**Hand-over after the visit to a boat-trailer builder**

The customer needs a hand winch for the post of small boat trailers. One person hauls the boat off the ramp onto its rollers. It only pulls; it never lifts. Plan on 50,000 a year.

**Pull.** 450 kg (4.4 kN) on the first layer, with no lasting deformation and at most 200 N at the grip. People will push with 200 N in any case.

**Line.** The customer fits it: 4.5 m of strap, 50 mm wide and 1.6 mm thick, with a sewn loop on a 10 mm cross pin, or else 5 mm wire rope. The whole strap must come in within 120 turns of the crank.

**Holding.** The load must stay put when the hand lets go. Some owners wind the line on from above, others from below, so it must hold either way, and also run free for paying out. Changing over takes one gloved hand and no more than 30 N.

**Fitting.** The post's head plate has three holes for M8 or 3/8 inch bolts: two side by side, 38 to 44 mm apart, and one on the centre line, 80 to 92 mm nearer the boat. Post and plate are 100 mm wide. The crank must turn full circle and pass them with 25 mm to spare for fingers. No part of it may reach more than 240 mm from its own axis. Apart from the crank, nothing may stand more than 180 mm above the plate, because of the bow stop.

**Mass.** 3 kg at most, without line.

**Life.** Outdoors all year, in rain and road spray, with some salt. Five years inland before red rust. Expect an oil can once a season at best.

**Cost.** 14 euros ex works.

**Maker.** A general metalware firm with presses, welding, machining, gear cutting, heat treatment, plastics moulding and assembly. Foundries, forges, platers, spring makers and fastener stockists are within reach.

## Design

## The strap climbs over its own pin

The worst torque comes from the strap, not the rope. Where the first wrap passes over the 10 mm pin and the loop, the pull acts 25 mm from the drum's axis on a hub of 11 mm radius. That makes 4.4 kN × 25 mm = 110 N m. With 5 mm rope the lever is 13.5 mm and the torque 59 N m. I size the drum side for 110 N m, and the crank side for a hand's full 200 N.

The strap also sets the drum's size. Every wrap repeats the bump over the pin, where the loop already reaches 24.2 mm from the axis. There 4.5 m of 1.6 mm strap lies up to 23 layers deep, so it fills the drum to 24.2 + 23 × 1.6 = 61 mm. The flanges get radii of 69 and 70.5 mm, which leaves 8 mm for slack wraps.

## One gear pair, between 200 newtons and 120 turns

Without gears, the longest crank allowed puts the hand at about 224 mm, and 110 N m then takes 490 N. That is out.

The turns set the other limit. On a bare hub the strap makes up to 24 wraps, so 120 turns of the crank allow a ratio of 5.0 at most. A single-start worm on a 20-tooth wheel would hold by itself but take 480 turns. With a 200 mm crank and 15% lost to friction, the ratio must be at least 110/(200 × 0.2 × 0.85) = 3.2.

One spur pair does it: 11 and 45 teeth of module 3, ratio 4.09. The shaft needs 27 N m, or 32 N m with friction, so the hand pushes with about 158 N. The small pinion keeps the wheel behind a flange that the strap needs anyway. Eleven teeth would be undercut, so the pinion is shifted by +0.45 and the wheel by -0.35.

## Holding on the pinion

A friction brake would also control paying out, but it adds discs and a thread, and this winch only pulls. Its thread also clamps against a load from one side only, while this line may be wound on either way. A separate ratchet wheel on the shaft would add a piece to make and fit. Instead the pawl drops straight into the pinion's teeth. At the rated pull it takes 27 N m over the 15.5 mm base radius, or 1.7 kN. The pawl is 5 mm C45 and the pinion 42CrMo4, both at 38 HRC.

The pawl has two noses, one for each direction, and swings 66 degrees from one to the other. A spring pulls a small link whose flat tab sits in a notch of the pawl. Midway the tab lies flat, and the pawl rests 4 mm clear of the pinion. To either side the tab tips over an edge, and the same spring presses that nose in. One spring thus gives forward, free and reverse.

## A drum of tube, sheet and a toothed ring

The hub is 22 × 3 mm S355 tube with two 2 mm pressed flanges welded on. The wheel is a 6 mm C45 ring with a 90 mm bore, held by six rivets. Each flange has an 11 mm slot running out from the hub. The strap's pin enters at 23.5 mm radius, past the frame's 15 mm ear, and slides down onto the hub. Two 18 mm holes in the plain flange take the rope's end.

The clear lane is 51.7 mm. The hub turns on a greased tube of 5/8 inch, clamped by an M10 bolt. The tube is 84 mm long and the hub 83, so tightening the bolt cannot pinch the drum. An oil hole lies outside the plain flange, where a can reaches it.

## One pressing round three axes

A frame of base and cheeks welded together needs a jig, and its bearing holes would move with the heat. At 50,000 a year a forming die pays, so floor, cheeks and front lip are one piece of 3 mm S355. The bush seats are reamed in line after forming.

The drum's axis stands 93 mm above the plate. This leaves 22 mm under the larger flange for the floor and a bolt head. Slots in the floor take up the spread of the customer's holes. With the line coming off 118 mm up, and the floor tipping about its rear edge 115 mm behind the front bolts, each front bolt holds about 2.3 kN.

Mass matters here. A 4 mm frame would add 0.27 kg and a full disc in place of the ring 0.28 kg, which together take the winch to over 3.2 kg.

## A crank that steps round the post

The arm's seat is 56 mm from the winch's middle. A flat arm would pass the post at 6 mm. Two bends move it out by 31.5 mm, and where it passes the plate's edge it is about 82 mm out. It is 22 × 5 mm C45 at 28 HRC, because the two flats that drive the shaft press hard on its hole.

## Making it at 50,000 a year

- **Sheet pieces** are blanked, pierced and formed. This asks for one thickness, and for radii of a thickness or more at the steep bends.
- **Wheel and pawl** are blanked full and shaved, then hardened. That is cheaper than cutting teeth in 50,000 rings.
- **Pinion** is turned, broached and hobbed; the drive shaft is turned and milled from C45 bar.
- **Drum and ratchet sleeves** are sawn from drawn tube.
- **Rivets and grip pin** are cold headed. The grip is moulded in polypropylene.
- **Carbon and low-alloy steel pieces** that we make get 12 µm of zinc. The fits allow for it: the hub's 0.125 mm of play shrinks to about 0.08.

## Bought parts

Bolts, nuts and two retaining clips are standard, with zinc flake; two oil-soaked sintered bushes are bought too. The bushes need no care from the owner.

## Putting it together

Press the bushes in from inside. Hold the pinion between the cheeks, push the shaft through from the crank side and fit the clips. Slide pawl, link and spacer onto the greased ratchet sleeve, then bolt it in and hook up the spring. The drum is welded, reamed and plated before its ring is riveted on; it goes in with its greased sleeve and bolt. Backing plate, crank and nut come last.

## Check against the brief

- **Pull without lasting deformation: missed to the letter.** I estimate that the floor yields in spots at the edges of the front washers, with a set at the drum's axis below 0.01 mm, and that the gear flanks bed in a little where a strap climbs over its pin. To be tested. A stiff bar must spread the front bolts' pull, and the wheel needs harder teeth. The bar's section, with the pawl spring only 4 mm above the floor, and the teeth's hardness have to be worked out.
- **Hand force:** met, 158 N with strap and about 85 N with rope.
- **Strap:** met. It fills to 61 mm radius under a 69 mm rim, and comes in within 98 turns.
- **Rope:** not shown yet. It passes the 18 mm holes, but its end must stay within the 10 mm between plain flange and cheek, and a ferrule or clamp that does so has to be chosen and tested at 4.4 kN.
- **Holding both ways, and free:** met by layout; the catch is to be tested.
- **Changeover:** one hand and an estimated 10 N with no load on the pawl, to be tested. Missed under load, as the other hand must first take the load on the crank; a warning stamped 0.3 mm deep into the crank-side cheek says to make the boat fast to the trailer first, and to hold the crank until the line is slack. This miss stays open: the customer has yet to be asked whether two hands will do here. If not, the winch needs a brake that holds either way.
- **Mounting:** met. The slots take 36 to 46 mm across and 78 to 94 mm along.
- **Finger gap at the post:** met, about 30 mm with all play against it.
- **Crank reach:** met, 216 mm.
- **Height:** met, 163.5 mm.
- **Mass:** 2.7 kg as modelled: frame 0.8, drum 0.9, crank with shaft and pinion 0.6, the rest 0.4. The front bolts' bar, and whatever 12 kN asks for, must still be weighed against the 0.3 kg left.
- **Rust:** to be tested. Inland, 12 µm at 2 µm a year lasts six years, but the 5 µm common on plated bolts, nuts and clips would last only two and a half, so the bought ones have zinc flake. Riveting can crack the zinc, so the riveted ends get zinc paint. Salt shortens the life too.
- **Seasonal oiling:** to be tested. The bushes hold their own oil and the drum has its oil hole, but teeth and pawl run in open grease.
- **Cost:** not costed. The missing brake and ratchet wheel, the one-piece frame and the blanked ring serve it.

Three weak spots remain. Nothing limits the pull: 200 N on the first layer of rope gives about 10 kN, or 200 N × 200 mm × 4.09/13.5 mm = 12 kN if friction takes nothing, far over the rating. Frame, drum, pawl and bolts must hold 12 kN without breaking, which has to be worked out and tested, and may cost mass. In the free setting the hand alone holds the load, and a boat let down the ramp can tear the crank from it; the same warning forbids that, but doesn't prevent it. Whether a warning is enough, or the brake must come, is also for the customer to say. And the strap's pin must be tempered steel, since the full pull with no wrap on the drum bends it to about 330 MPa; the fitting sheet in the box asks for tempered C45, or an M10 bolt of class 10.9.

The model that follows doesn't yet have the bar, the harder teeth or whatever 12 kN asks for. They, the proof at 12 kN, the customer's two answers, the choice of the rope's ferrule or clamp, the costing and the tests still open hold up its release.

design.py (build123d, millimetres) builds the pieces and their assembly, and ends with product, the parts list, where each made piece names the folder of its shop programs. Its other words: bodies: what moves as one, the first standing still; joins: how the copies of a body hold; joints: a tree, each at 0 in the pose drawn; after: joints that move first; holds_by: the pair that keeps a setting, or hand, or load; stops: copies that meet at the end of a range; loops: pins that close a linkage; couples: gears, screws, belts and cables; springs: their two ends; order: each copy with the way it comes from, and how far; show: about six seconds of the product at work; stands: false if it is held, hung or bolted down; mounted: what a wall, door or bench holds; set: formed after fitting; along: threaded on before the wire is fixed; carries: the load of its use; yearly: how many are made in a year; spec: the ratings, loads, sizes and flows of such a product.

FILE: design.py
from math import acos, asin, atan2, cos, degrees, pi, radians, sin, tan

from build123d import *


PULL, HAND = 4400, 200  # newtons: the rated pull on the first layer of rope or strap, and a hand's full force

# The three axes, as (y, z); all run along x
PIVOT, SHAFT, DRUM = (10.5, 72), (42, 46), (112, 93)

# Frame
WIDTH, PLATE, BEND_R = 90, 3, 3
OUTER, INNER = WIDTH / 2, WIDTH / 2 - PLATE
DRUM_EAR_R = 15
LENGTH = DRUM[0] + DRUM_EAR_R
LIP_REACH, LIP_TOP, LIP_CORNER, LIP_BLEND = 9, 12, 10, 6
PANEL_W, PANEL_L, PANEL_Y, PANEL_CORNER = 52, 52, 50, 5  # the floor's raised middle
PANEL_H, PANEL_SLOPE, PANEL_BLEND = 2.5, 35, 1.5
MOUNT_D = 10.2  # for three M8 or 3/8 inch bolts, one in each slot, with washers 20 to 21 across
SLOT_X, SLOT_Y, SLOT_L = 20.5, 12, 15.5
BASE_HOLES = ((14, MOUNT_D), (33, 9))  # y, diameter
REAR_SLOT_Y, REAR_SLOT_L = 98, 26
LUG_Y, LUG_Z, LUG_H = 12, 8, 5  # lanced from the near cheek, for the pawl spring's hook
LUG_R, LUG_ANGLE = 2 * PLATE, 60
LUG_TIP, LUG_NOTCH = 3.5, 3
LUG_BEND = radians(LUG_ANGLE) * (LUG_R + PLATE / 2)

# Gears, 4.1 : 1, greased; the rated pull takes 90 N at the grip with 5 mm rope, and 160 N where a strap climbs over its pin
MODULE, PRESSURE_ANGLE, BACKLASH, ROOT_R = 3, 20, 0.3, 1
GEAR_TEETH, GEAR_SHIFT, GEAR_R, GEAR_T, GEAR_BORE = 45, -0.35, 69.4, 6, 90
PINION_TEETH, PINION_SHIFT, PINION_R, PINION_T = 11, 0.45, 20.6, 10
GEAR_X, RIVET_TURN = 28, 42
MESH, SIGHT = (degrees(atan2(b[1] - a[1], b[0] - a[0])) for a, b in ((SHAFT, DRUM), (PIVOT, SHAFT)))
PINION_TURN = SIGHT + 180  # a tooth points at the pawl's pivot, and the next one stands just clear of its nose
GEAR_TURN = MESH + 180 + 180 / GEAR_TEETH - (PINION_TURN - MESH) * PINION_TEETH / GEAR_TEETH

# Drum, with a clear lane of 51.7 for 50 mm or 2 inch strap; a flange's section is the (radius, height) line of its underside
FLANGE_T, FLANGE_R, PLAIN_R = 2, 70.5, 69
GEAR_FLANGE = [(0, 0), (12.5, 0), (15, -2), (41, -2), (44.5, 0), (61.5, 0), (65, -2), (80, -2)]
PLAIN_FLANGE = [(0, 0), (33.5, 0), (36, -1), (50, -1), (80, -7.5)]
FLANGE_BLEND, PLAIN_X = 4, -30.5
ROPE_HOLE_D, ROPE_HOLE_R, ROPE_HOLE_ANGLES = 18, 29.5, (96, 196)
PIP_D, PIP_H, PIP_RADII, PIP_ANGLE = 3.5, 0.8, (18, 39), 146
STRAP_PIN = 10  # comes with the strap: ISO 2340 B 10 x 75 of tempered C45 with split pins, or an M10 x 70 bolt of class 10.9
STRAP_SLOT_W, STRAP_SLOT_R, STRAP_SLOT_ANGLE = STRAP_PIN + 1, 23.5, 310  # it goes in past the cheek's ear and slides down onto the hub
HUB_D, HUB_L, HUB_HOLE = 22, 83, 22.1
STRAP_LEVER = HUB_D / 2 + STRAP_PIN + 4  # where the strap lies over its pin and loop
HUB_BORE, OIL_D, OIL_AT = 16, 3, 4  # greased at assembly, and oiled later through a hole near the far end
AXLE_D, AXLE_WALL = 5 / 8 * 25.4, 2.8  # the drum sleeve, of 5/8 inch tube
RIVETS, RIVET_R, RIVET_D, RIVET_FLARE, RIVET_HOLE, RIVET_SINK = 6, 57, 5, 6.6, 5.1, 6.7
RIVET_HEAD_D, RIVET_HEAD_H, RIVET_ROUND, RIVET_BORE, RIVET_BORE_L = 8, 2, 1.5, 3.4, 3.5
DRUM_BOLT, RATCHET_BOLT, BOLT_PLAY = 10, 8, 0.2
BOLTS = {DRUM_BOLT: (110, 26, 1.5), RATCHET_BOLT: (100, 22, 1.25)}  # ISO 4014: length, thread length, pitch

# Oil-soaked bushes, pressed in from inside, so that the shaft's thrust seats their flanges
NEAR_BORE, FAR_BORE, BUSH_WALL, BUSH_L = 16, 14, 3, 10
NEAR_SEAT, FAR_SEAT, RUN_PLAY, END_PLAY = NEAR_BORE + 2 * BUSH_WALL, FAR_BORE + 2 * BUSH_WALL, 0.1, 0.3
PINION_X = INNER - BUSH_WALL - END_PLAY - PINION_T

# Drive shaft
FAR_JOURNAL, NEAR_JOURNAL = FAR_BORE - RUN_PLAY, NEAR_BORE - RUN_PLAY
SHAFT_START, SHAFT_END = BUSH_WALL - INNER - BUSH_L, 75.5  # the far end is flush with its bush
HEX_AF, HEX_LEAD, HEX_PLAY, KEY_PLAY = 14, 2.2, 0.25, 0.25  # the seats of pinion and crank, with room for hardening and zinc
CLIP_GROOVE, CLIP_SLOT, CLIP_T, CLIP_D = 12, 1.35, 1.3, 23  # DIN 6799 12
CLIP_XS = (BUSH_WALL - INNER + END_PLAY, PINION_X - 0.2 - CLIP_SLOT)  # beside the far bush and the pinion
FLATS_AF, FLATS_X, FLATS_L = 10, 51, 9.3  # the crank's seat ends short of the nut
THREAD, THREAD_PITCH, RELIEF_D, RELIEF_L = 12, 1.25, 10.2, 2  # M12 x 1.25

# Crank
CRANK_R, CRANK_TURN = 200, 35
ARM_W, ARM_T, ARM_TAIL, ARM_NOSE, ARM_END_R = 22, 5, 19, 14, 20
ARM_KNEE, ARM_OFFSET, ARM_ANGLE, ARM_BEND_R = 23, 31.5, 50, 10
BACKING_L, BACKING_T, BACKING_R = 34, 5, 3
ARM_X = FLATS_X + BACKING_T
GRIP_X = ARM_X + ARM_OFFSET + ARM_T
GRIP_L, GRIP_END_D, GRIP_D, GRIP_MOUTH, GRIP_RECESS, GRIP_FLOAT = 93, 28, 31.5, 18.5, 5, 0.4
GRIP_CORE_D, GRIP_WEB, GRIP_LINER, GRIP_RIB, DRAFT = 24.5, 3, 1.6, 1.2, 0.5
PIN_D, PIN_PLAY, PIN_HEAD_D, PIN_HEAD_H, PIN_ROUND = 12, 0.3, 18, 4, 0.8
PIN_L = GRIP_L - GRIP_RECESS + 2 * GRIP_FLOAT
TENON_D, TENON_HOLE, TENON_HEAD_D, TENON_HEAD_H = 9, 9.2, 13, 2

# Two-way ratchet. The spring pulls the link's flat tab down into the pawl's notch. Lying flat there, it holds the pawl in neutral,
# at half the THROW; 6 degrees to either side it tips over an edge and presses that side's nose in. A click lifts the nose 12 degrees.
PAWL_T, PAWL_X, THROW = 5, 29, 66
PAWL_THUMB = [(0.5, 22, 3), (-8.5, 47, 4), (-17, 44, 4), (-7.3, 14, 6)]  # (y, z, radius) from the pivot
NOSE = [(18.5, -4.5, 3), (25.5, 13, 0.8), (25, 28, 2), (20, 45, 8)]  # (reach, angle from the pinion, radius); the load draws it in
NOTCH_R, NOTCH_W, NOTCH_H, NOTCH_WALL = 20, 5.2, 3.5, 5.5
NOTCH_TURN = degrees(atan2(PIVOT[1] - LUG_Z, PIVOT[0] - LUG_Y)) - THROW / 2
SLEEVE_D, PAWL_BORE, STEP_PLAY = 13, 11, 0.2
STEP_D, STEP_L = PAWL_BORE - STEP_PLAY, INNER - PAWL_X + STEP_PLAY  # carries pawl and spacer, greased
LINK_T, LINK_BEND, TAB_W, TAB_L, ROCK = 1.2, 1.8, 4.5, 4.5, 25  # the link rocks so far each way
LINK_X, LINK_LIMB, LINK_SLOT = PAWL_X + PAWL_T + LINK_BEND, 4.5, SLEEVE_D + 1.5
LINK_L, LINK_JAW, EYE_D, EYE_RIM = 51, 40, 2.5, 2  # the jaw reaches so many degrees back, to stay under the spacer's collar
SPACER_D, SPACER_L, COLLAR_L = 18, INNER - PAWL_X - PAWL_T - STEP_PLAY, INNER - LINK_X - LINK_T - 0.5
SPRING_D, WIRE, SPRING_COILS, SPRING_FREE, SPRING_X = 10, 1.8, 9.25, 30.5, LINK_X + LINK_T / 2  # 60 N with a nose in, 90 N in neutral
LUG_RUN = (INNER - LUG_R + (LUG_R + PLATE / 2) * cos(radians(LUG_ANGLE)) - SPRING_X) / sin(radians(LUG_ANGLE))  # from the lug's bend to the hook
LUG_ROOT = LUG_Y - (LUG_R + PLATE / 2) * sin(radians(LUG_ANGLE)) - LUG_RUN * cos(radians(LUG_ANGLE))

HEXAGONS = {8: (13, 5.3, 5.5, 8), 10: (16, 6.4), 12: (18, 7.5, 10.8, 14)}  # across flats, head, nut, nut with insert
FLANGE_NUT_AF, FLANGE_NUT_H, FLANGE_NUT_D, FLANGE_NUT_EDGE = 15, 10, 21.8, 1.5  # DIN 6923 M10
UP, DOWN, FLIP = (Align.CENTER, Align.CENTER, Align.MIN), (Align.CENTER, Align.CENTER, Align.MAX), Rot(X=180)


def polar(r, angle):
    return Vector(r * cos(radians(angle)), r * sin(radians(angle)))


def on_axis(centre, x, turn=0):
    """Lays a piece's z along the winch's x."""
    return Location(Plane.YZ.offset(x)) * Pos(*centre) * Rot(Z=turn)


def rounded(corners):
    """A face through (x, y, radius) corners."""
    with BuildSketch() as face:
        Polygon(*[c[:2] for c in corners], align=None)
        for x, y, r in corners:
            if r:
                fillet(face.vertices().sort_by_distance((x, y))[0], r)
    return face.sketch


def turned(profile):
    """A solid about z through (radius, z) corners."""
    with BuildPart() as body:
        with BuildSketch(Plane.XZ):
            Polygon(*profile, align=None)
        revolve(axis=Axis.Z)
    return body.part


def tube(outside, bore, length):
    with BuildPart() as body:
        Cylinder(outside / 2, length, align=UP)
        Hole(bore / 2)
    return body.part


def tray(inset):
    """The solid that the frame's skin wraps, inset from its outside: 0 is the die, PLATE the punch."""
    grow = inset * tan(radians(PANEL_SLOPE / 2))
    with BuildPart() as panel:
        with BuildSketch(Plane.XY.offset(inset)), Locations((0, PANEL_Y)):
            RectangleRounded(PANEL_W + 2 * grow, PANEL_L + 2 * grow, PANEL_CORNER + grow)
        extrude(amount=PANEL_H)
        draft(panel.faces().filter_by(Plane.XY, reverse=True), Plane.XY.offset(inset), 90 - PANEL_SLOPE)
    with BuildPart() as body:
        with Locations((0, inset - LIP_REACH, inset)):
            Box(WIDTH - 2 * inset, LENGTH + 10 + LIP_REACH - inset, 120 - inset, align=(Align.CENTER, Align.MIN, Align.MIN))
        fillet(body.edges().filter_by(Axis.Z).group_by(Axis.Y)[0], LIP_CORNER - inset)
        fillet(body.edges().group_by(Axis.Z)[0].sort_by(Axis.Y)[:-1], BEND_R + PLATE - inset)
        add(panel.part, mode=Mode.SUBTRACT)
        fillet(body.faces().filter_by(Plane.XY).sort_by(Axis.Z)[0].inner_wires()[0].edges(), PANEL_BLEND + PLATE - inset)
        fillet(body.faces().filter_by(Plane.XY).sort_by(Axis.Z)[1].edges(), PANEL_BLEND + inset)
    return body.part


def cheek_holes(way):
    """(centre, diameter) in the near cheek (1) or the far one (-1); the last is the bush's seat."""
    return [(PIVOT, RATCHET_BOLT + BOLT_PLAY), (DRUM, DRUM_BOLT + BOLT_PLAY), (SHAFT, NEAR_SEAT if way > 0 else FAR_SEAT)]


def frame_pressing():
    slope = degrees(atan2(DRUM[1] - PIVOT[1], DRUM[0] - PIVOT[0]) + asin((DRUM_EAR_R - PIVOT[0]) / (Vector(DRUM) - Vector(PIVOT)).length))
    front_top = PIVOT[1] + PIVOT[0] * tan(radians(45 - slope / 2))
    rear_top = front_top + LENGTH * tan(radians(slope))
    side = rounded([(-LIP_REACH - 1, -1, 0), (LENGTH, -1, 0), (LENGTH, rear_top, DRUM_EAR_R), (0, front_top, PIVOT[0]), (0, LIP_TOP, LIP_BLEND), (-LIP_REACH - 1, LIP_TOP, 0)])
    die, punch = tray(0), tray(PLATE)
    with BuildPart() as frame:
        add(die)
        add(punch, mode=Mode.SUBTRACT)
        with BuildSketch(Plane.YZ.offset(-WIDTH)):
            add(side)
        extrude(amount=2 * WIDTH, mode=Mode.INTERSECT)
        with BuildSketch():
            with Locations((-SLOT_X, SLOT_Y), (SLOT_X, SLOT_Y)):
                SlotOverall(SLOT_L, MOUNT_D)
            for y, d in BASE_HOLES:
                with Locations((0, y)):
                    Circle(d / 2)
            with Locations((0, REAR_SLOT_Y)):
                SlotOverall(REAR_SLOT_L, MOUNT_D, rotation=90)
        extrude(amount=LIP_TOP, mode=Mode.SUBTRACT)
        for way in (1, -1):
            for centre, d in cheek_holes(way):
                with Locations(on_axis(centre, way * INNER)):
                    Cylinder(d / 2, 2 * PLATE, mode=Mode.SUBTRACT)
    return frame.part


def make_frame():
    """The spring's lug is lanced inward; its hook lies in the notch on the lug's underside."""
    pressing = frame_pressing()
    with BuildPart() as frame:
        add(pressing)
        with BuildSketch(Plane.YZ.offset(INNER)), Locations((LUG_ROOT, LUG_Z)):
            Rectangle(LUG_BEND + LUG_RUN + LUG_TIP, LUG_H, align=Align.MIN)
            with Locations((LUG_BEND + LUG_RUN, 0)):
                Circle(LUG_NOTCH / 2, mode=Mode.SUBTRACT)
        extrude(amount=PLATE, mode=Mode.SUBTRACT)
        with BuildSketch(Plane.XY.offset(LUG_Z)):
            with BuildLine():
                bend = CenterArc((INNER - LUG_R, LUG_ROOT), LUG_R + PLATE / 2, 0, LUG_ANGLE)
                PolarLine(bend @ 1, LUG_RUN + LUG_TIP, 90 + LUG_ANGLE)
            trace(line_width=PLATE)
        extrude(amount=LUG_H)
        with Locations(Pos(SPRING_X, LUG_Y, LUG_Z) * Rot(Z=LUG_ANGLE) * Rot(Y=90)):
            Cylinder(LUG_NOTCH / 2, PLATE, mode=Mode.SUBTRACT)
    return frame.part


def dished(section, radius):
    """A round pressing of FLANGE_T above the given line, trimmed to a radius."""
    with BuildPart() as dish:
        with BuildSketch(Plane.XZ):
            with BuildLine():
                FilletPolyline(*section, radius=FLANGE_BLEND)
                offset(amount=FLANGE_T, side=Side.LEFT)
            make_face()
        revolve(axis=Axis.Z)
        Cylinder(radius, 40, mode=Mode.INTERSECT)
    return dish.part


def plain_pressing(radius):
    ball = (PIP_D**2 / 4 + PIP_H**2) / (2 * PIP_H)
    with BuildPart() as flange:
        add(dished(PLAIN_FLANGE, radius))
        for r, (_, z) in zip(PIP_RADII, PLAIN_FLANGE[::2]):
            for lift, mode in ((FLANGE_T, Mode.ADD), (0, Mode.SUBTRACT)):
                with Locations(polar(r, PIP_ANGLE) + (0, 0, z + lift + PIP_H)):
                    Sphere(ball, arc_size1=20, align=DOWN, mode=mode)
    return flange.part


def hub_hole():
    """A flange's hole for the hub, with the slot for the strap's pin."""
    with BuildSketch() as hole:
        Circle(HUB_HOLE / 2)
        with Locations(polar(STRAP_SLOT_R / 2, STRAP_SLOT_ANGLE)):
            SlotCenterToCenter(STRAP_SLOT_R, STRAP_SLOT_W, STRAP_SLOT_ANGLE)
        fillet(hole.vertices().sort_by_distance(polar(HUB_HOLE / 2, STRAP_SLOT_ANGLE))[:2], FLANGE_T / 2)
    return hole.sketch


def make_plain_flange():
    with BuildPart() as flange:
        add(plain_pressing(PLAIN_R))
        extrude(hub_hole(), 2 * FLANGE_T, both=True, mode=Mode.SUBTRACT)
        with Locations([polar(ROPE_HOLE_R, a) for a in ROPE_HOLE_ANGLES]):
            Hole(ROPE_HOLE_D / 2)
    return flange.part


def make_gear_flange():
    with BuildPart() as flange:
        add(dished(GEAR_FLANGE, FLANGE_R))
        extrude(hub_hole(), 2 * FLANGE_T, both=True, mode=Mode.SUBTRACT)
        with PolarLocations(RIVET_R, RIVETS, RIVET_TURN):
            Hole(RIVET_HOLE / 2)
    return flange.part


def make_hub():
    with BuildPart() as hub:
        add(tube(HUB_D, HUB_BORE, HUB_L))
        with Locations(Pos(HUB_D / 2, 0, OIL_AT) * Rot(Y=90)):
            Hole(OIL_D / 2, HUB_D / 2)
    return hub.part


def make_drum_sleeve():
    return tube(AXLE_D, AXLE_D - 2 * AXLE_WALL, 2 * INNER)


def toothed(teeth, shift, tip):
    """An involute wheel with a tooth on +x."""
    alpha, step = radians(PRESSURE_ANGLE), 360 / teeth
    base, root = MODULE * teeth / 2 * cos(alpha), MODULE * (teeth / 2 - 1.25 + shift)
    foot = max(base, root + 0.45 * MODULE)
    half = (pi / 2 + 2 * shift * tan(alpha) - BACKLASH / 2 / MODULE) / teeth + tan(alpha) - alpha
    flank = [(r, degrees(half - tan(acos(base / r)) + acos(base / r))) for r in (foot + (tip - foot) * f for f in (0, 0.15, 0.4, 0.7, 1))]
    with BuildSketch() as wheel:
        with BuildLine():
            for k in range(teeth):
                rising, falling = ([polar(r, k * step + way * a) for r, a in flank] for way in (-1, 1))
                Spline(rising)
                ThreePointArc(rising[-1], polar(tip, k * step), falling[-1])
                Spline(falling)
                left, right = k * step + flank[0][1], (k + 1) * step - flank[0][1]
                FilletPolyline(falling[0], polar(root, left), polar(root, right), polar(foot, right), radius=ROOT_R)
        make_face()
    return wheel.sketch


def make_ring_gear():
    with BuildPart() as gear:
        extrude(toothed(GEAR_TEETH, GEAR_SHIFT, GEAR_R), GEAR_T, dir=(0, 0, 1))
        Hole(GEAR_BORE / 2)
        with Locations((0, 0, GEAR_T)), PolarLocations(RIVET_R, RIVETS, RIVET_TURN - GEAR_TURN):
            CounterSinkHole(RIVET_HOLE / 2, RIVET_SINK / 2, counter_sink_angle=90)
    return gear.part


def make_rivet():
    """Semi-tubular; its hollow end is flared flush into the gear."""
    r, flare, bore, grip = RIVET_D / 2, RIVET_FLARE / 2, RIVET_BORE / 2, FLANGE_T + GEAR_T
    with BuildPart() as rivet:
        add(turned([(0, -RIVET_HEAD_H), (RIVET_HEAD_D / 2, -RIVET_HEAD_H), (RIVET_HEAD_D / 2, 0), (r, 0), (r, grip - flare + r), (flare, grip),
                    (flare - 0.5, grip), (bore, grip - flare + 0.5 + bore), (bore, grip - RIVET_BORE_L), (0, grip - RIVET_BORE_L)]))
        fillet(rivet.edges().group_by(Axis.Z)[0], RIVET_ROUND)
    return rivet.part


def make_pinion():
    with BuildPart() as pinion:
        extrude(toothed(PINION_TEETH, PINION_SHIFT, PINION_R), PINION_T, dir=(0, 0, 1))
        with BuildSketch() as seat:
            RegularPolygon((HEX_AF + HEX_PLAY) / 2, 6, major_radius=False)
            fillet(seat.vertices(), 0.8)
        extrude(amount=PINION_T, mode=Mode.SUBTRACT)
    return pinion.part


def shaft_profile():
    far, near, thread, lead, neck = FAR_JOURNAL / 2, NEAR_JOURNAL / 2, THREAD / 2, CLIP_XS[1] + CLIP_SLOT / 2, FLATS_X + FLATS_L
    return [(0, SHAFT_START), (far - 0.8, SHAFT_START), (far, SHAFT_START + 0.8), (far, lead), (near, lead + HEX_LEAD),
            (near, neck), (thread, neck), (thread, SHAFT_END - 0.8), (thread - 0.8, SHAFT_END), (0, SHAFT_END)]


def make_drive_shaft():
    with BuildPart() as shaft:
        add(turned(shaft_profile()))
        for at, d, width in (*[(x, CLIP_GROOVE, CLIP_SLOT) for x in CLIP_XS], (FLATS_X + FLATS_L, RELIEF_D, RELIEF_L)):
            with BuildSketch(Plane.XY.offset(at)):
                Circle(NEAR_BORE)
                Circle(d / 2, mode=Mode.SUBTRACT)
            extrude(amount=width, mode=Mode.SUBTRACT)
        with BuildSketch(Plane.XY.offset(PINION_X + PINION_T)):
            Circle(NEAR_BORE)
            RegularPolygon(HEX_AF / 2, 6, major_radius=False, rotation=PINION_TURN - CRANK_TURN, mode=Mode.SUBTRACT)
        extrude(amount=-PINION_T - CLIP_SLOT, mode=Mode.SUBTRACT)
        with Locations((0, 0, FLATS_X)), GridLocations(0, FLATS_AF + THREAD, 1, 2):
            Box(2 * THREAD, THREAD, SHAFT_END, align=UP, mode=Mode.SUBTRACT)
    return shaft.part


def keyhole():
    """The double-flat hole that fits the shaft's end."""
    with BuildSketch() as hole:
        Circle((NEAR_JOURNAL + KEY_PLAY) / 2)
        Rectangle(2 * NEAR_BORE, FLATS_AF + KEY_PLAY, mode=Mode.INTERSECT)
    return hole.sketch


def make_backing_plate():
    with BuildPart() as plate:
        with BuildSketch():
            RectangleRounded(BACKING_L, ARM_W, BACKING_R)
            add(keyhole(), mode=Mode.SUBTRACT)
        extrude(amount=BACKING_T)
    return plate.part


def arm_outline(reach):
    """The arm from above, with the grip at reach."""
    with BuildSketch() as arm:
        SlotCenterPoint(((reach + ARM_NOSE - ARM_TAIL) / 2, 0), (ARM_END_R - ARM_TAIL, 0), 2 * ARM_END_R)
        Rectangle(4 * reach, ARM_W, mode=Mode.INTERSECT)
        fillet(arm.vertices(), 3)
        add(keyhole(), mode=Mode.SUBTRACT)
        with Locations((reach, 0)):
            Circle(TENON_HOLE / 2, mode=Mode.SUBTRACT)
    return arm.sketch

def make_crank_arm():
    run, lap = ARM_OFFSET / tan(radians(ARM_ANGLE)), ARM_T * tan(radians(ARM_ANGLE / 2))
    start, end, top = -ARM_TAIL - 1, CRANK_R + ARM_NOSE + 1, ARM_OFFSET + ARM_T
    side = rounded([(start, 0, 0), (ARM_KNEE, 0, ARM_BEND_R + ARM_T), (ARM_KNEE + run, ARM_OFFSET, ARM_BEND_R), (end, ARM_OFFSET, 0),
                    (end, top, 0), (ARM_KNEE + run - lap, top, ARM_BEND_R + ARM_T), (ARM_KNEE - lap, ARM_T, ARM_BEND_R), (start, ARM_T, 0)])
    with BuildPart() as arm:
        extrude(Plane.XZ * side, ARM_W, both=True)
        extrude(arm_outline(CRANK_R), top, dir=(0, 0, 1), mode=Mode.INTERSECT)
    return arm.part

def grip_core():
    """The pockets between skin, ribs and the liner round the pin; they open toward the arm."""
    depth = GRIP_L - GRIP_RECESS - GRIP_WEB
    with BuildPart() as core:
        for z in (0, depth):
            lean = z * tan(radians(DRAFT))
            with BuildSketch(Plane.XY.offset(z)) as pocket:
                Circle(GRIP_CORE_D / 2 - lean)
                Circle((PIN_D + PIN_PLAY) / 2 + GRIP_LINER + lean, mode=Mode.SUBTRACT)
                with Locations((GRIP_RIB / 2 + lean, GRIP_RIB / 2 + lean)):
                    Rectangle(GRIP_CORE_D, GRIP_CORE_D, align=Align.MIN, mode=Mode.INTERSECT)
                fillet(pocket.vertices(), 0.7)
        loft(ruled=True)
        fillet(core.edges().group_by(Axis.Z)[-1], 0.6)
    return [Rot(Z=turn) * core.part for turn in range(0, 360, 90)]


def grip_bore():
    """It fits the pin's shank by the arm, and the pin's head at the outer end."""
    bore, floor = (PIN_D + PIN_PLAY) / 2, GRIP_L - GRIP_RECESS
    with BuildPart() as core:
        add(turned([(0, 0), (bore, 0), (bore + floor * tan(radians(DRAFT)), floor), ((PIN_HEAD_D + PIN_PLAY) / 2, floor), (GRIP_MOUTH / 2, GRIP_L), (0, GRIP_L)]))
        fillet(core.edges().filter_by(GeomType.CIRCLE).group_by(Axis.Z)[1].sort_by(SortBy.RADIUS)[-1], 0.4)
    return core.part


def make_grip():
    cores = [*grip_core(), grip_bore()]
    with BuildPart() as grip:
        with BuildSketch(Plane.XZ) as section:
            Polygon((0, 0), (GRIP_END_D / 2, 0), (GRIP_D / 2, GRIP_L / 2), (GRIP_END_D / 2, GRIP_L), (0, GRIP_L), align=None)
            fillet(section.vertices().sort_by(Axis.X)[-1], 200)
        revolve(axis=Axis.Z)
        fillet(grip.edges().group_by(Axis.Z)[-1], 1)
        add(cores, mode=Mode.SUBTRACT)
    return grip.part


def make_grip_pin():
    """Its tenon is spin-riveted behind the arm."""
    back = -ARM_T - TENON_HEAD_H
    with BuildPart() as pin:
        add(turned([(0, back), (TENON_HEAD_D / 2, back), (TENON_HEAD_D / 2, -ARM_T), (TENON_D / 2, -ARM_T), (TENON_D / 2, 0), (PIN_D / 2, 0),
                    (PIN_D / 2, PIN_L), (PIN_HEAD_D / 2, PIN_L), (PIN_HEAD_D / 2, PIN_L + PIN_HEAD_H), (0, PIN_L + PIN_HEAD_H)]))
        fillet(pin.edges().group_by(Axis.Z)[0], 1.5)
        fillet(pin.edges().group_by(Axis.Z)[-1], PIN_ROUND)
    return pin.part


def make_pawl():
    """An anchor with two like noses; the lower one holds the other way, and is drawn forward to give the throw."""
    upper, lower = ([(*tuple(polar(reach, at + way * angle))[:2], r) for reach, angle, r in NOSE] for at, way in ((SIGHT, 1), (SIGHT - THROW, -1)))
    wall, rim = NOTCH_W / 2, NOTCH_R + NOTCH_H
    notch = [(rim, -wall - NOTCH_WALL, 3), (rim, -wall, 1), (NOTCH_R, -wall, 0.3), (NOTCH_R, wall, 0.3), (rim, wall, 1)]
    notch = [(*tuple(polar(out, NOTCH_TURN) + polar(aside, NOTCH_TURN + 90))[:2], r) for out, aside, r in notch]
    outline = rounded(PAWL_THUMB + lower[::-1] + upper + notch)
    with BuildPart() as pawl:
        extrude(outline, PAWL_T, dir=(0, 0, 1))
        Hole(PAWL_BORE / 2)
    return pawl.part


def link_outline(tab_end):
    """The link's plate, from the middle of its tab's underside: a hook round the spacer's neck, with the tab running out flat to tab_end."""
    swing, neck, limb = NOTCH_R + 0.5, TAB_W / 2, LINK_SLOT / 2 + LINK_LIMB
    front, back, eye, root = polar(swing, -90 - ROCK), polar(swing, LINK_JAW - 90), (0, EYE_D / 2 - LINK_L), -limb / 3
    with BuildSketch() as link:
        with Locations(front):
            Circle(limb)
        with Locations(eye):
            Circle(EYE_D / 2 + EYE_RIM)
        make_hull()
        Polygon((-neck, tab_end), (-neck, root), front + (0, limb), front, back, (back.X, root - 1), (neck, root), (neck, tab_end), align=None)
        SlotArc(CenterArc((0, 0), swing, -90 - ROCK, ROCK + LINK_JAW, mode=Mode.PRIVATE), LINK_SLOT, mode=Mode.SUBTRACT)
        fillet(link.vertices().filter_by(lambda v: v.X > -neck - 0.1 and -LINK_L + EYE_D < v.Y < root + 0.1), LINK_T)
        with Locations(eye):
            Circle(EYE_D / 2, mode=Mode.SUBTRACT)
    return link.sketch


def make_spring_link():
    """Hangs by its tab in the pawl's notch, and carries the spring's pull round the pivot."""
    tip = -LINK_BEND - TAB_L
    tab = rounded([(-LINK_BEND, 0, 0), (0, 0, LINK_BEND - 0.01), (0, tip, 0), (LINK_T, tip, 0), (LINK_T, LINK_T, LINK_BEND + LINK_T - 0.01), (-LINK_BEND, LINK_T, 0)])
    with BuildPart() as link:
        extrude(link_outline(-LINK_BEND), LINK_T, dir=(0, 0, 1))
        extrude(Plane.YZ * tab, TAB_W / 2, both=True)
    return link.part


def make_ratchet_sleeve():
    bore, end = (RATCHET_BOLT + BOLT_PLAY) / 2, 2 * INNER
    return turned([(bore, 0), (SLEEVE_D / 2, 0), (SLEEVE_D / 2, end - STEP_L), (STEP_D / 2, end - STEP_L), (STEP_D / 2, end), (bore, end)])


def make_spacer():
    """Its neck keeps the pawl in line with the pinion, and its collar the link in the notch."""
    bore, neck, step = PAWL_BORE / 2, SLEEVE_D / 2, SPACER_L - COLLAR_L
    return turned([(bore, 0), (neck, 0), (neck, step), (SPACER_D / 2, step), (SPACER_D / 2, SPACER_L), (bore, SPACER_L)])


# The link, tipped over its tab's front edge, and the spring from the lug to its eye
LINK_TURN = NOTCH_TURN - 90 + ROCK
TAB = Vector(PIVOT) + polar(NOTCH_R + TAB_W / 2 * sin(radians(ROCK)), NOTCH_TURN)
FOOT, EYE = (Vector(SPRING_X, p.X, p.Y) for p in (Vector(LUG_Y, LUG_Z + LUG_NOTCH / 2), TAB + polar(LINK_L, LINK_TURN - 90)))
SPRING_WAY, SPRING_L = (EYE - FOOT).normalized(), (EYE - FOOT).length + 2 * WIRE  # over the hooks
SPRING_ENDS = FOOT - SPRING_WAY * WIRE, EYE + SPRING_WAY * WIRE


def make_pawl_spring():
    return tube(SPRING_D, SPRING_D - 2 * WIRE, SPRING_L)


def hexagon(af, height):
    corner = af / 2 / cos(pi / 6)
    drop = (corner - af / 2) * 0.8
    blank = turned([(0, 0), (af / 2, 0), (corner + 0.01, drop), (corner + 0.01, height - drop), (af / 2, height), (0, height)])
    with BuildPart() as head:
        with BuildSketch():
            RegularPolygon(corner, 6)
        extrude(amount=height)
        add(blank, mode=Mode.INTERSECT)
    return head.part


def make_bolt(d):
    head = hexagon(*HEXAGONS[d][:2])
    with BuildPart() as bolt:
        Cylinder(d / 2, BOLTS[d][0], align=DOWN)
        chamfer(bolt.edges().group_by(Axis.Z)[0], 0.6)
        add(head)
    return bolt.part


def make_locknut(d):
    af, _, high, crown = HEXAGONS[d]
    body = hexagon(af, high)
    with BuildPart() as nut:
        Cylinder(0.47 * af, crown, align=UP)
        fillet(nut.edges().group_by(Axis.Z)[-1], 0.07 * af)
        add(body)
        with Locations((0, 0, crown)):
            CounterBoreHole(d / 2, 0.395 * af, 0.8)
    return nut.part


def make_flange_nut():
    # The locking teeth under its flange are left off
    body = hexagon(FLANGE_NUT_AF, FLANGE_NUT_H)
    flange = turned([(0, 0), (FLANGE_NUT_D / 2, 0), (FLANGE_NUT_D / 2, FLANGE_NUT_EDGE), (DRUM_BOLT / 2, 2.5 * FLANGE_NUT_EDGE), (0, FLANGE_NUT_EDGE)])
    with BuildPart() as nut:
        add([body, flange])
        Hole(DRUM_BOLT / 2)
    return nut.part


def make_bush(bore):
    with BuildPart() as bush:
        with Locations((0, 0, BUSH_WALL - BUSH_L)):
            Cylinder(bore / 2 + BUSH_WALL, BUSH_L, align=UP)
        Cylinder(bore / 2 + 2 * BUSH_WALL, BUSH_WALL, align=UP)
        Hole(bore / 2)
        rims = bush.edges().filter_by(GeomType.CIRCLE).group_by(Axis.Z)
        chamfer(rims[0] + rims[-1], 0.4)
    return bush.part


def make_e_ring():
    with BuildPart() as ring:
        with BuildSketch():
            Circle(CLIP_D / 2)
            Circle(CLIP_GROOVE / 2, mode=Mode.SUBTRACT)
            Polygon((0, -4), (CLIP_D / 2, -6), (CLIP_D / 2, 6), (0, 4), align=None, mode=Mode.SUBTRACT)
            with PolarLocations(CLIP_GROOVE / 2, 2, 115, 260):
                Circle(2.5, mode=Mode.SUBTRACT)
        extrude(amount=CLIP_T)
    return ring.part


GRIP = tuple(Vector(SHAFT) + polar(CRANK_R, CRANK_TURN))[:2]

if __name__ == "__main__":
    rivet, e_ring = make_rivet(), make_e_ring()
    assembly = Compound(children=[
        Location() * make_frame(),  # Frame-1
        on_axis(DRUM, -HUB_L / 2) * make_hub(),  # Hub-1
        on_axis(DRUM, PLAIN_X) * make_plain_flange(),  # Plain flange-1
        on_axis(DRUM, GEAR_X - FLANGE_T) * make_gear_flange(),  # Gear flange-1
        on_axis(DRUM, GEAR_X, GEAR_TURN) * make_ring_gear(),  # Ring gear-1
        *[on_axis(DRUM, GEAR_X - FLANGE_T, RIVET_TURN) * place * rivet for place in PolarLocations(RIVET_R, RIVETS)],  # Rivet
        on_axis(DRUM, -INNER) * make_drum_sleeve(),  # Drum sleeve-1
        on_axis(DRUM, OUTER, 40) * make_bolt(DRUM_BOLT),  # Drum bolt-1
        on_axis(DRUM, -OUTER) * FLIP * make_flange_nut(),  # Drum nut-1
        on_axis(SHAFT, INNER) * FLIP * make_bush(NEAR_BORE),  # Near bush-1
        on_axis(SHAFT, -INNER) * make_bush(FAR_BORE),  # Far bush-1
        on_axis(SHAFT, 0, CRANK_TURN) * make_drive_shaft(),  # Drive shaft-1
        on_axis(SHAFT, PINION_X, PINION_TURN) * make_pinion(),  # Pinion-1
        *[on_axis(SHAFT, x, -90) * e_ring for x in CLIP_XS],  # E-ring
        on_axis(SHAFT, FLATS_X, CRANK_TURN) * make_backing_plate(),  # Backing plate-1
        on_axis(SHAFT, ARM_X, CRANK_TURN) * make_crank_arm(),  # Crank arm-1
        on_axis(SHAFT, ARM_X + ARM_T, CRANK_TURN) * make_locknut(THREAD),  # Crank nut-1
        on_axis(GRIP, GRIP_X) * make_grip_pin(),  # Grip pin-1
        on_axis(GRIP, GRIP_X + GRIP_FLOAT) * make_grip(),  # Grip-1
        on_axis(PIVOT, -INNER) * make_ratchet_sleeve(),  # Ratchet sleeve-1
        on_axis(PIVOT, INNER - SPACER_L) * make_spacer(),  # Spacer-1
        on_axis(PIVOT, PAWL_X) * make_pawl(),  # Pawl-1
        on_axis(TAB, LINK_X, LINK_TURN) * make_spring_link(),  # Spring link-1
        Location(Plane(SPRING_ENDS[0], z_dir=SPRING_WAY)) * make_pawl_spring(),  # Pawl spring-1
        on_axis(PIVOT, OUTER, 25) * make_bolt(RATCHET_BOLT),  # Ratchet bolt-1
        on_axis(PIVOT, -OUTER) * FLIP * make_locknut(RATCHET_BOLT),  # Ratchet nut-1
    ])

YELLOW = "#c9ae45 zinc steel"  # passivated yellow
ALONG, BACK, TOP = [1, 0, 0], [-1, 0, 0], [0, 0, 1]
NEUTRAL, TOOTH = THROW / 2, 360 / PINION_TEETH
CLICK = ((0.2, 6.5), (0.6, 12), (1, 12.5), (1, 0))  # (teeth turned, degrees that the nose is lifted)
RIVET_COPIES = [f"Rivet-{k + 1}" for k in range(RIVETS)]


def thread(male, d, pitch, start, end):
    return [{"male": male, "d": d, "pitch": pitch, "from": [0, 0, start], "to": [0, 0, end]}]


def bolt(d, finish, grams):
    length, threaded, pitch = BOLTS[d]
    return {"bought": f"hexagon bolt M{d} x {length}, plain shank, class 8.8, zinc flake coated, ISO 4014", "material": "steel, class 8.8", "finish": finish, "grams": grams,
            "threads": thread(True, d, pitch, threaded - length, -length)}


def bush(bore, finish, grams):
    return {"bought": f"flanged sintered bush {bore} x {bore + 2 * BUSH_WALL} x {BUSH_L}, flange {bore + 4 * BUSH_WALL} x {BUSH_WALL}",
            "material": "sintered bronze SINT-A50, oil-soaked", "finish": finish, "grams": grams}


product = {
    "name": "Hand trailer winch, 450 kg",
    "yearly": 50000,
    "pieces": {
        "Frame": {"folder": "frame", "material": "structural steel S355", "finish": YELLOW},  # as the cold-forming strip S355MC; the warning stamped into the near cheek is left off
        "Hub": {"folder": "hub", "material": "structural steel S355", "finish": YELLOW},
        "Plain flange": {"folder": "plain_flange", "material": "steel DC01", "finish": YELLOW},
        "Gear flange": {"folder": "gear_flange", "material": "structural steel S355", "finish": YELLOW},
        "Ring gear": {"folder": "ring_gear", "material": "steel C45", "finish": YELLOW},
        "Rivet": {"folder": "rivet", "material": "cold-heading steel C10C", "finish": "#3a2a20 zinc steel", "set": True},
        "Drum sleeve": {"folder": "drum_sleeve", "material": "steel C45", "finish": YELLOW},
        "Drive shaft": {"folder": "drive_shaft", "material": "steel C45", "finish": YELLOW},
        "Pinion": {"folder": "pinion", "material": "alloy steel 42CrMo4", "finish": YELLOW},
        "Backing plate": {"folder": "backing_plate", "material": "structural steel S355", "finish": YELLOW},
        "Crank arm": {"folder": "crank_arm", "material": "steel C45", "finish": YELLOW},
        "Grip pin": {"folder": "grip_pin", "material": "cold-heading steel C10C", "finish": "zinc steel", "set": True},
        "Grip": {"folder": "grip", "material": "PP", "finish": "black plastic"},
        "Ratchet sleeve": {"folder": "ratchet_sleeve", "material": "steel C45", "finish": YELLOW},
        "Spacer": {"folder": "spacer", "material": "mild steel S235", "finish": YELLOW},
        "Pawl": {"folder": "pawl", "material": "steel C45", "finish": YELLOW},
        "Spring link": {"folder": "spring_link", "material": "steel C45", "finish": YELLOW},
        "Pawl spring": {"folder": "pawl_spring", "material": "stainless spring steel 301", "finish": "stainless steel"},
        "Drum bolt": bolt(DRUM_BOLT, "zinc steel", 78),
        "Drum nut": {"bought": "serrated flange nut M10, class 8, zinc flake coated, DIN 6923", "material": "steel, class 8", "finish": "zinc steel", "grams": 13,
                     "threads": thread(False, DRUM_BOLT, BOLTS[DRUM_BOLT][2], 0, FLANGE_NUT_H)},  # 40 N m
        "Ratchet bolt": bolt(RATCHET_BOLT, "zinc steel", 44),
        "Ratchet nut": {"bought": "nylon-insert locknut M8, class 8, zinc flake coated, DIN 985", "material": "steel, class 8", "finish": "zinc steel", "grams": 5,
                        "threads": thread(False, RATCHET_BOLT, BOLTS[RATCHET_BOLT][2], 0, HEXAGONS[RATCHET_BOLT][2])},  # 12 N m
        "Crank nut": {"bought": "nylon-insert locknut M12 x 1.25, class 8, zinc flake coated, DIN 982", "material": "steel, class 8", "finish": "zinc steel", "inside": "dark blue plastic", "grams": 17,
                      "threads": thread(False, THREAD, THREAD_PITCH, 0, HEXAGONS[THREAD][2])},  # 20 N m
        "E-ring": {"bought": "DIN6799 12", "finish": "#262626 zinc steel"},  # zinc flake with a black top coat
        "Near bush": bush(NEAR_BORE, "#c2a14a metal", 17),
        "Far bush": bush(FAR_BORE, "#33302c metal", 15),
    },
    "bodies": {
        "frame": ["Frame-1"],
        "crank": ["Drive shaft-1", "Pinion-1", "E-ring-1", "E-ring-2", "Backing plate-1", "Crank arm-1", "Crank nut-1", "Grip pin-1"],
        "drum": ["Hub-1", "Plain flange-1", "Gear flange-1", "Ring gear-1", *RIVET_COPIES],
        "pawl": ["Pawl-1"],
        "link": ["Spring link-1"],
        "grip": ["Grip-1"],
    },
    "joins": [
        ["Plain flange-1", "Hub-1", "weld"],  # MIG fillets on the outer sides, from one edge of the strap's slot round to the other
        ["Gear flange-1", "Hub-1", "weld"],
        *[[copy, "Ring gear-1", "stake"] for copy in RIVET_COPIES],  # these riveted ends and the grip pin's get zinc paint
        ["Grip pin-1", "Crank arm-1", "stake"],
        ["Near bush-1", "Frame-1", "press"],
        ["Far bush-1", "Frame-1", "press"],
    ],
    "joints": [
        # With a nose in, the crank only turns one way, and is held at every tooth; in neutral it turns both ways
        {"name": "crank", "type": "hinge", "on": "frame", "moves": "crank", "at": [0, *SHAFT], "axis": BACK, "holds_by": ["Pawl-1", "Pinion-1"], "after": {"pawl": NEUTRAL}},
        {"name": "drum", "type": "hinge", "on": "frame", "moves": "drum", "at": [0, *DRUM], "axis": BACK},
        {"name": "pawl", "type": "hinge", "on": "frame", "moves": "pawl", "at": [PAWL_X, *PIVOT], "axis": ALONG, "range": [0, THROW], "holds_by": ["Spring link-1", "Pawl-1"]},
        {"name": "link", "type": "hinge", "on": "pawl", "moves": "link", "at": [SPRING_X, TAB.X, TAB.Y], "axis": BACK, "range": [0, 2 * ROCK]},
        {"name": "grip", "type": "hinge", "on": "crank", "moves": "grip", "at": [GRIP_X, *GRIP], "axis": ALONG},
    ],
    "loops": [{"between": ["link", "frame"], "at": FOOT, "axis": ALONG, "type": "slot", "along": SPRING_WAY}],
    "couples": [{"follows": "drum", "drive": "crank", "ratio": -PINION_TEETH / GEAR_TEETH, "between": ["Ring gear-1", "Pinion-1"]}],
    "stops": [{"joint": "pawl", "at": at, "between": ["Pawl-1", "Pinion-1"]} for at in (0, THROW)],
    "springs": [{"copy": "Pawl spring-1", "from": ["frame", SPRING_ENDS[0]], "to": ["link", SPRING_ENDS[1]]}],
    "order": [
        {"put": ["Frame-1"]},
        {"put": ["Far bush-1"], "from": ALONG, "travel": 15},
        {"put": ["Near bush-1"], "from": BACK, "travel": 15},
        {"put": ["Pinion-1"], "from": TOP, "travel": 80},
        {"put": ["Drive shaft-1"], "from": ALONG, "travel": 110},
        {"put": ["E-ring-1", "E-ring-2"], "from": TOP, "travel": 70},
        {"group": "ratchet", "steps": [
            {"put": ["Ratchet sleeve-1"]},
            {"put": ["Pawl-1"], "from": ALONG, "travel": 10},
            {"put": ["Spring link-1"], "from": ALONG, "travel": 10},
            {"put": ["Spacer-1"], "from": ALONG, "travel": 10},
        ]},
        {"put": ["@ratchet"], "from": [0, -1, 1], "travel": 60},
        {"put": ["Ratchet bolt-1"], "from": ALONG, "travel": 105},
        {"put": ["Ratchet nut-1"], "from": BACK, "travel": 15},
        {"put": ["Pawl spring-1"], "from": BACK, "travel": 15},  # hooked in the link, then pulled down over the lug
        {"group": "drum", "steps": [
            {"put": ["Hub-1"]},
            {"put": ["Gear flange-1"], "from": ALONG, "travel": 20},
            {"put": ["Plain flange-1"], "from": BACK, "travel": 20},
            {"put": ["Ring gear-1"], "from": ALONG, "travel": 20},  # after the drum is welded, reamed and plated; centred on the hub's bore in the riveting jig
            {"put": RIVET_COPIES, "from": BACK, "travel": 12},
            {"put": ["Drum sleeve-1"], "from": ALONG, "travel": 90},  # with waterproof grease
        ]},
        {"put": ["@drum"], "from": [0, *polar(1, MESH)][:3], "travel": 110},
        {"put": ["Drum bolt-1"], "from": ALONG, "travel": 115},
        {"put": ["Drum nut-1"], "from": BACK, "travel": 25},
        {"put": ["Backing plate-1"], "from": ALONG, "travel": 30},
        {"group": "handle", "steps": [
            {"put": ["Grip pin-1"]},
            {"put": ["Grip-1"], "from": BACK, "travel": 105},
            {"put": ["Crank arm-1"], "from": BACK, "travel": 12},
        ]},
        {"put": ["@handle"], "from": ALONG, "travel": 25},
        {"put": ["Crank nut-1"], "from": ALONG, "travel": 20},
    ],
    "show": [
        *[{"move": {"crank": (k + turn) * TOOTH, "pawl": lift}, "seconds": 0.1, "steady": True} for k in range(6) for turn, lift in CLICK],
        {"move": {"pawl": NEUTRAL}, "seconds": 0.4},
        {"move": {"crank": -360}, "seconds": 2},
        {"move": {"pawl": THROW}, "seconds": 0.5},
        {"move": {"pawl": 0}, "seconds": 0.7},
    ],
    "carries": [{"on": ["Hub-1"], "newtons": PULL, "way": [0, 1, 0]}],  # through the user's rope or strap
    "spec": {
        "work": [{"drive": "crank", "by": "arm", "out": "drum", "travel": 360 * PINION_TEETH / GEAR_TEETH, "newtons": PULL * STRAP_LEVER}],
        "loads": [{"on": "Hub-1", "newtons": PULL, "way": [0, 1, 0]}, {"joint": "drum", "newton_metres": PULL * STRAP_LEVER / 1000},
                  {"on": "Grip-1", "newtons": HAND, "way": [0, *polar(1, CRANK_TURN - 90)][:3]}],
        "grams": 2700,
    },
    "stands": False,
    "mounted": ["Frame-1"],
}
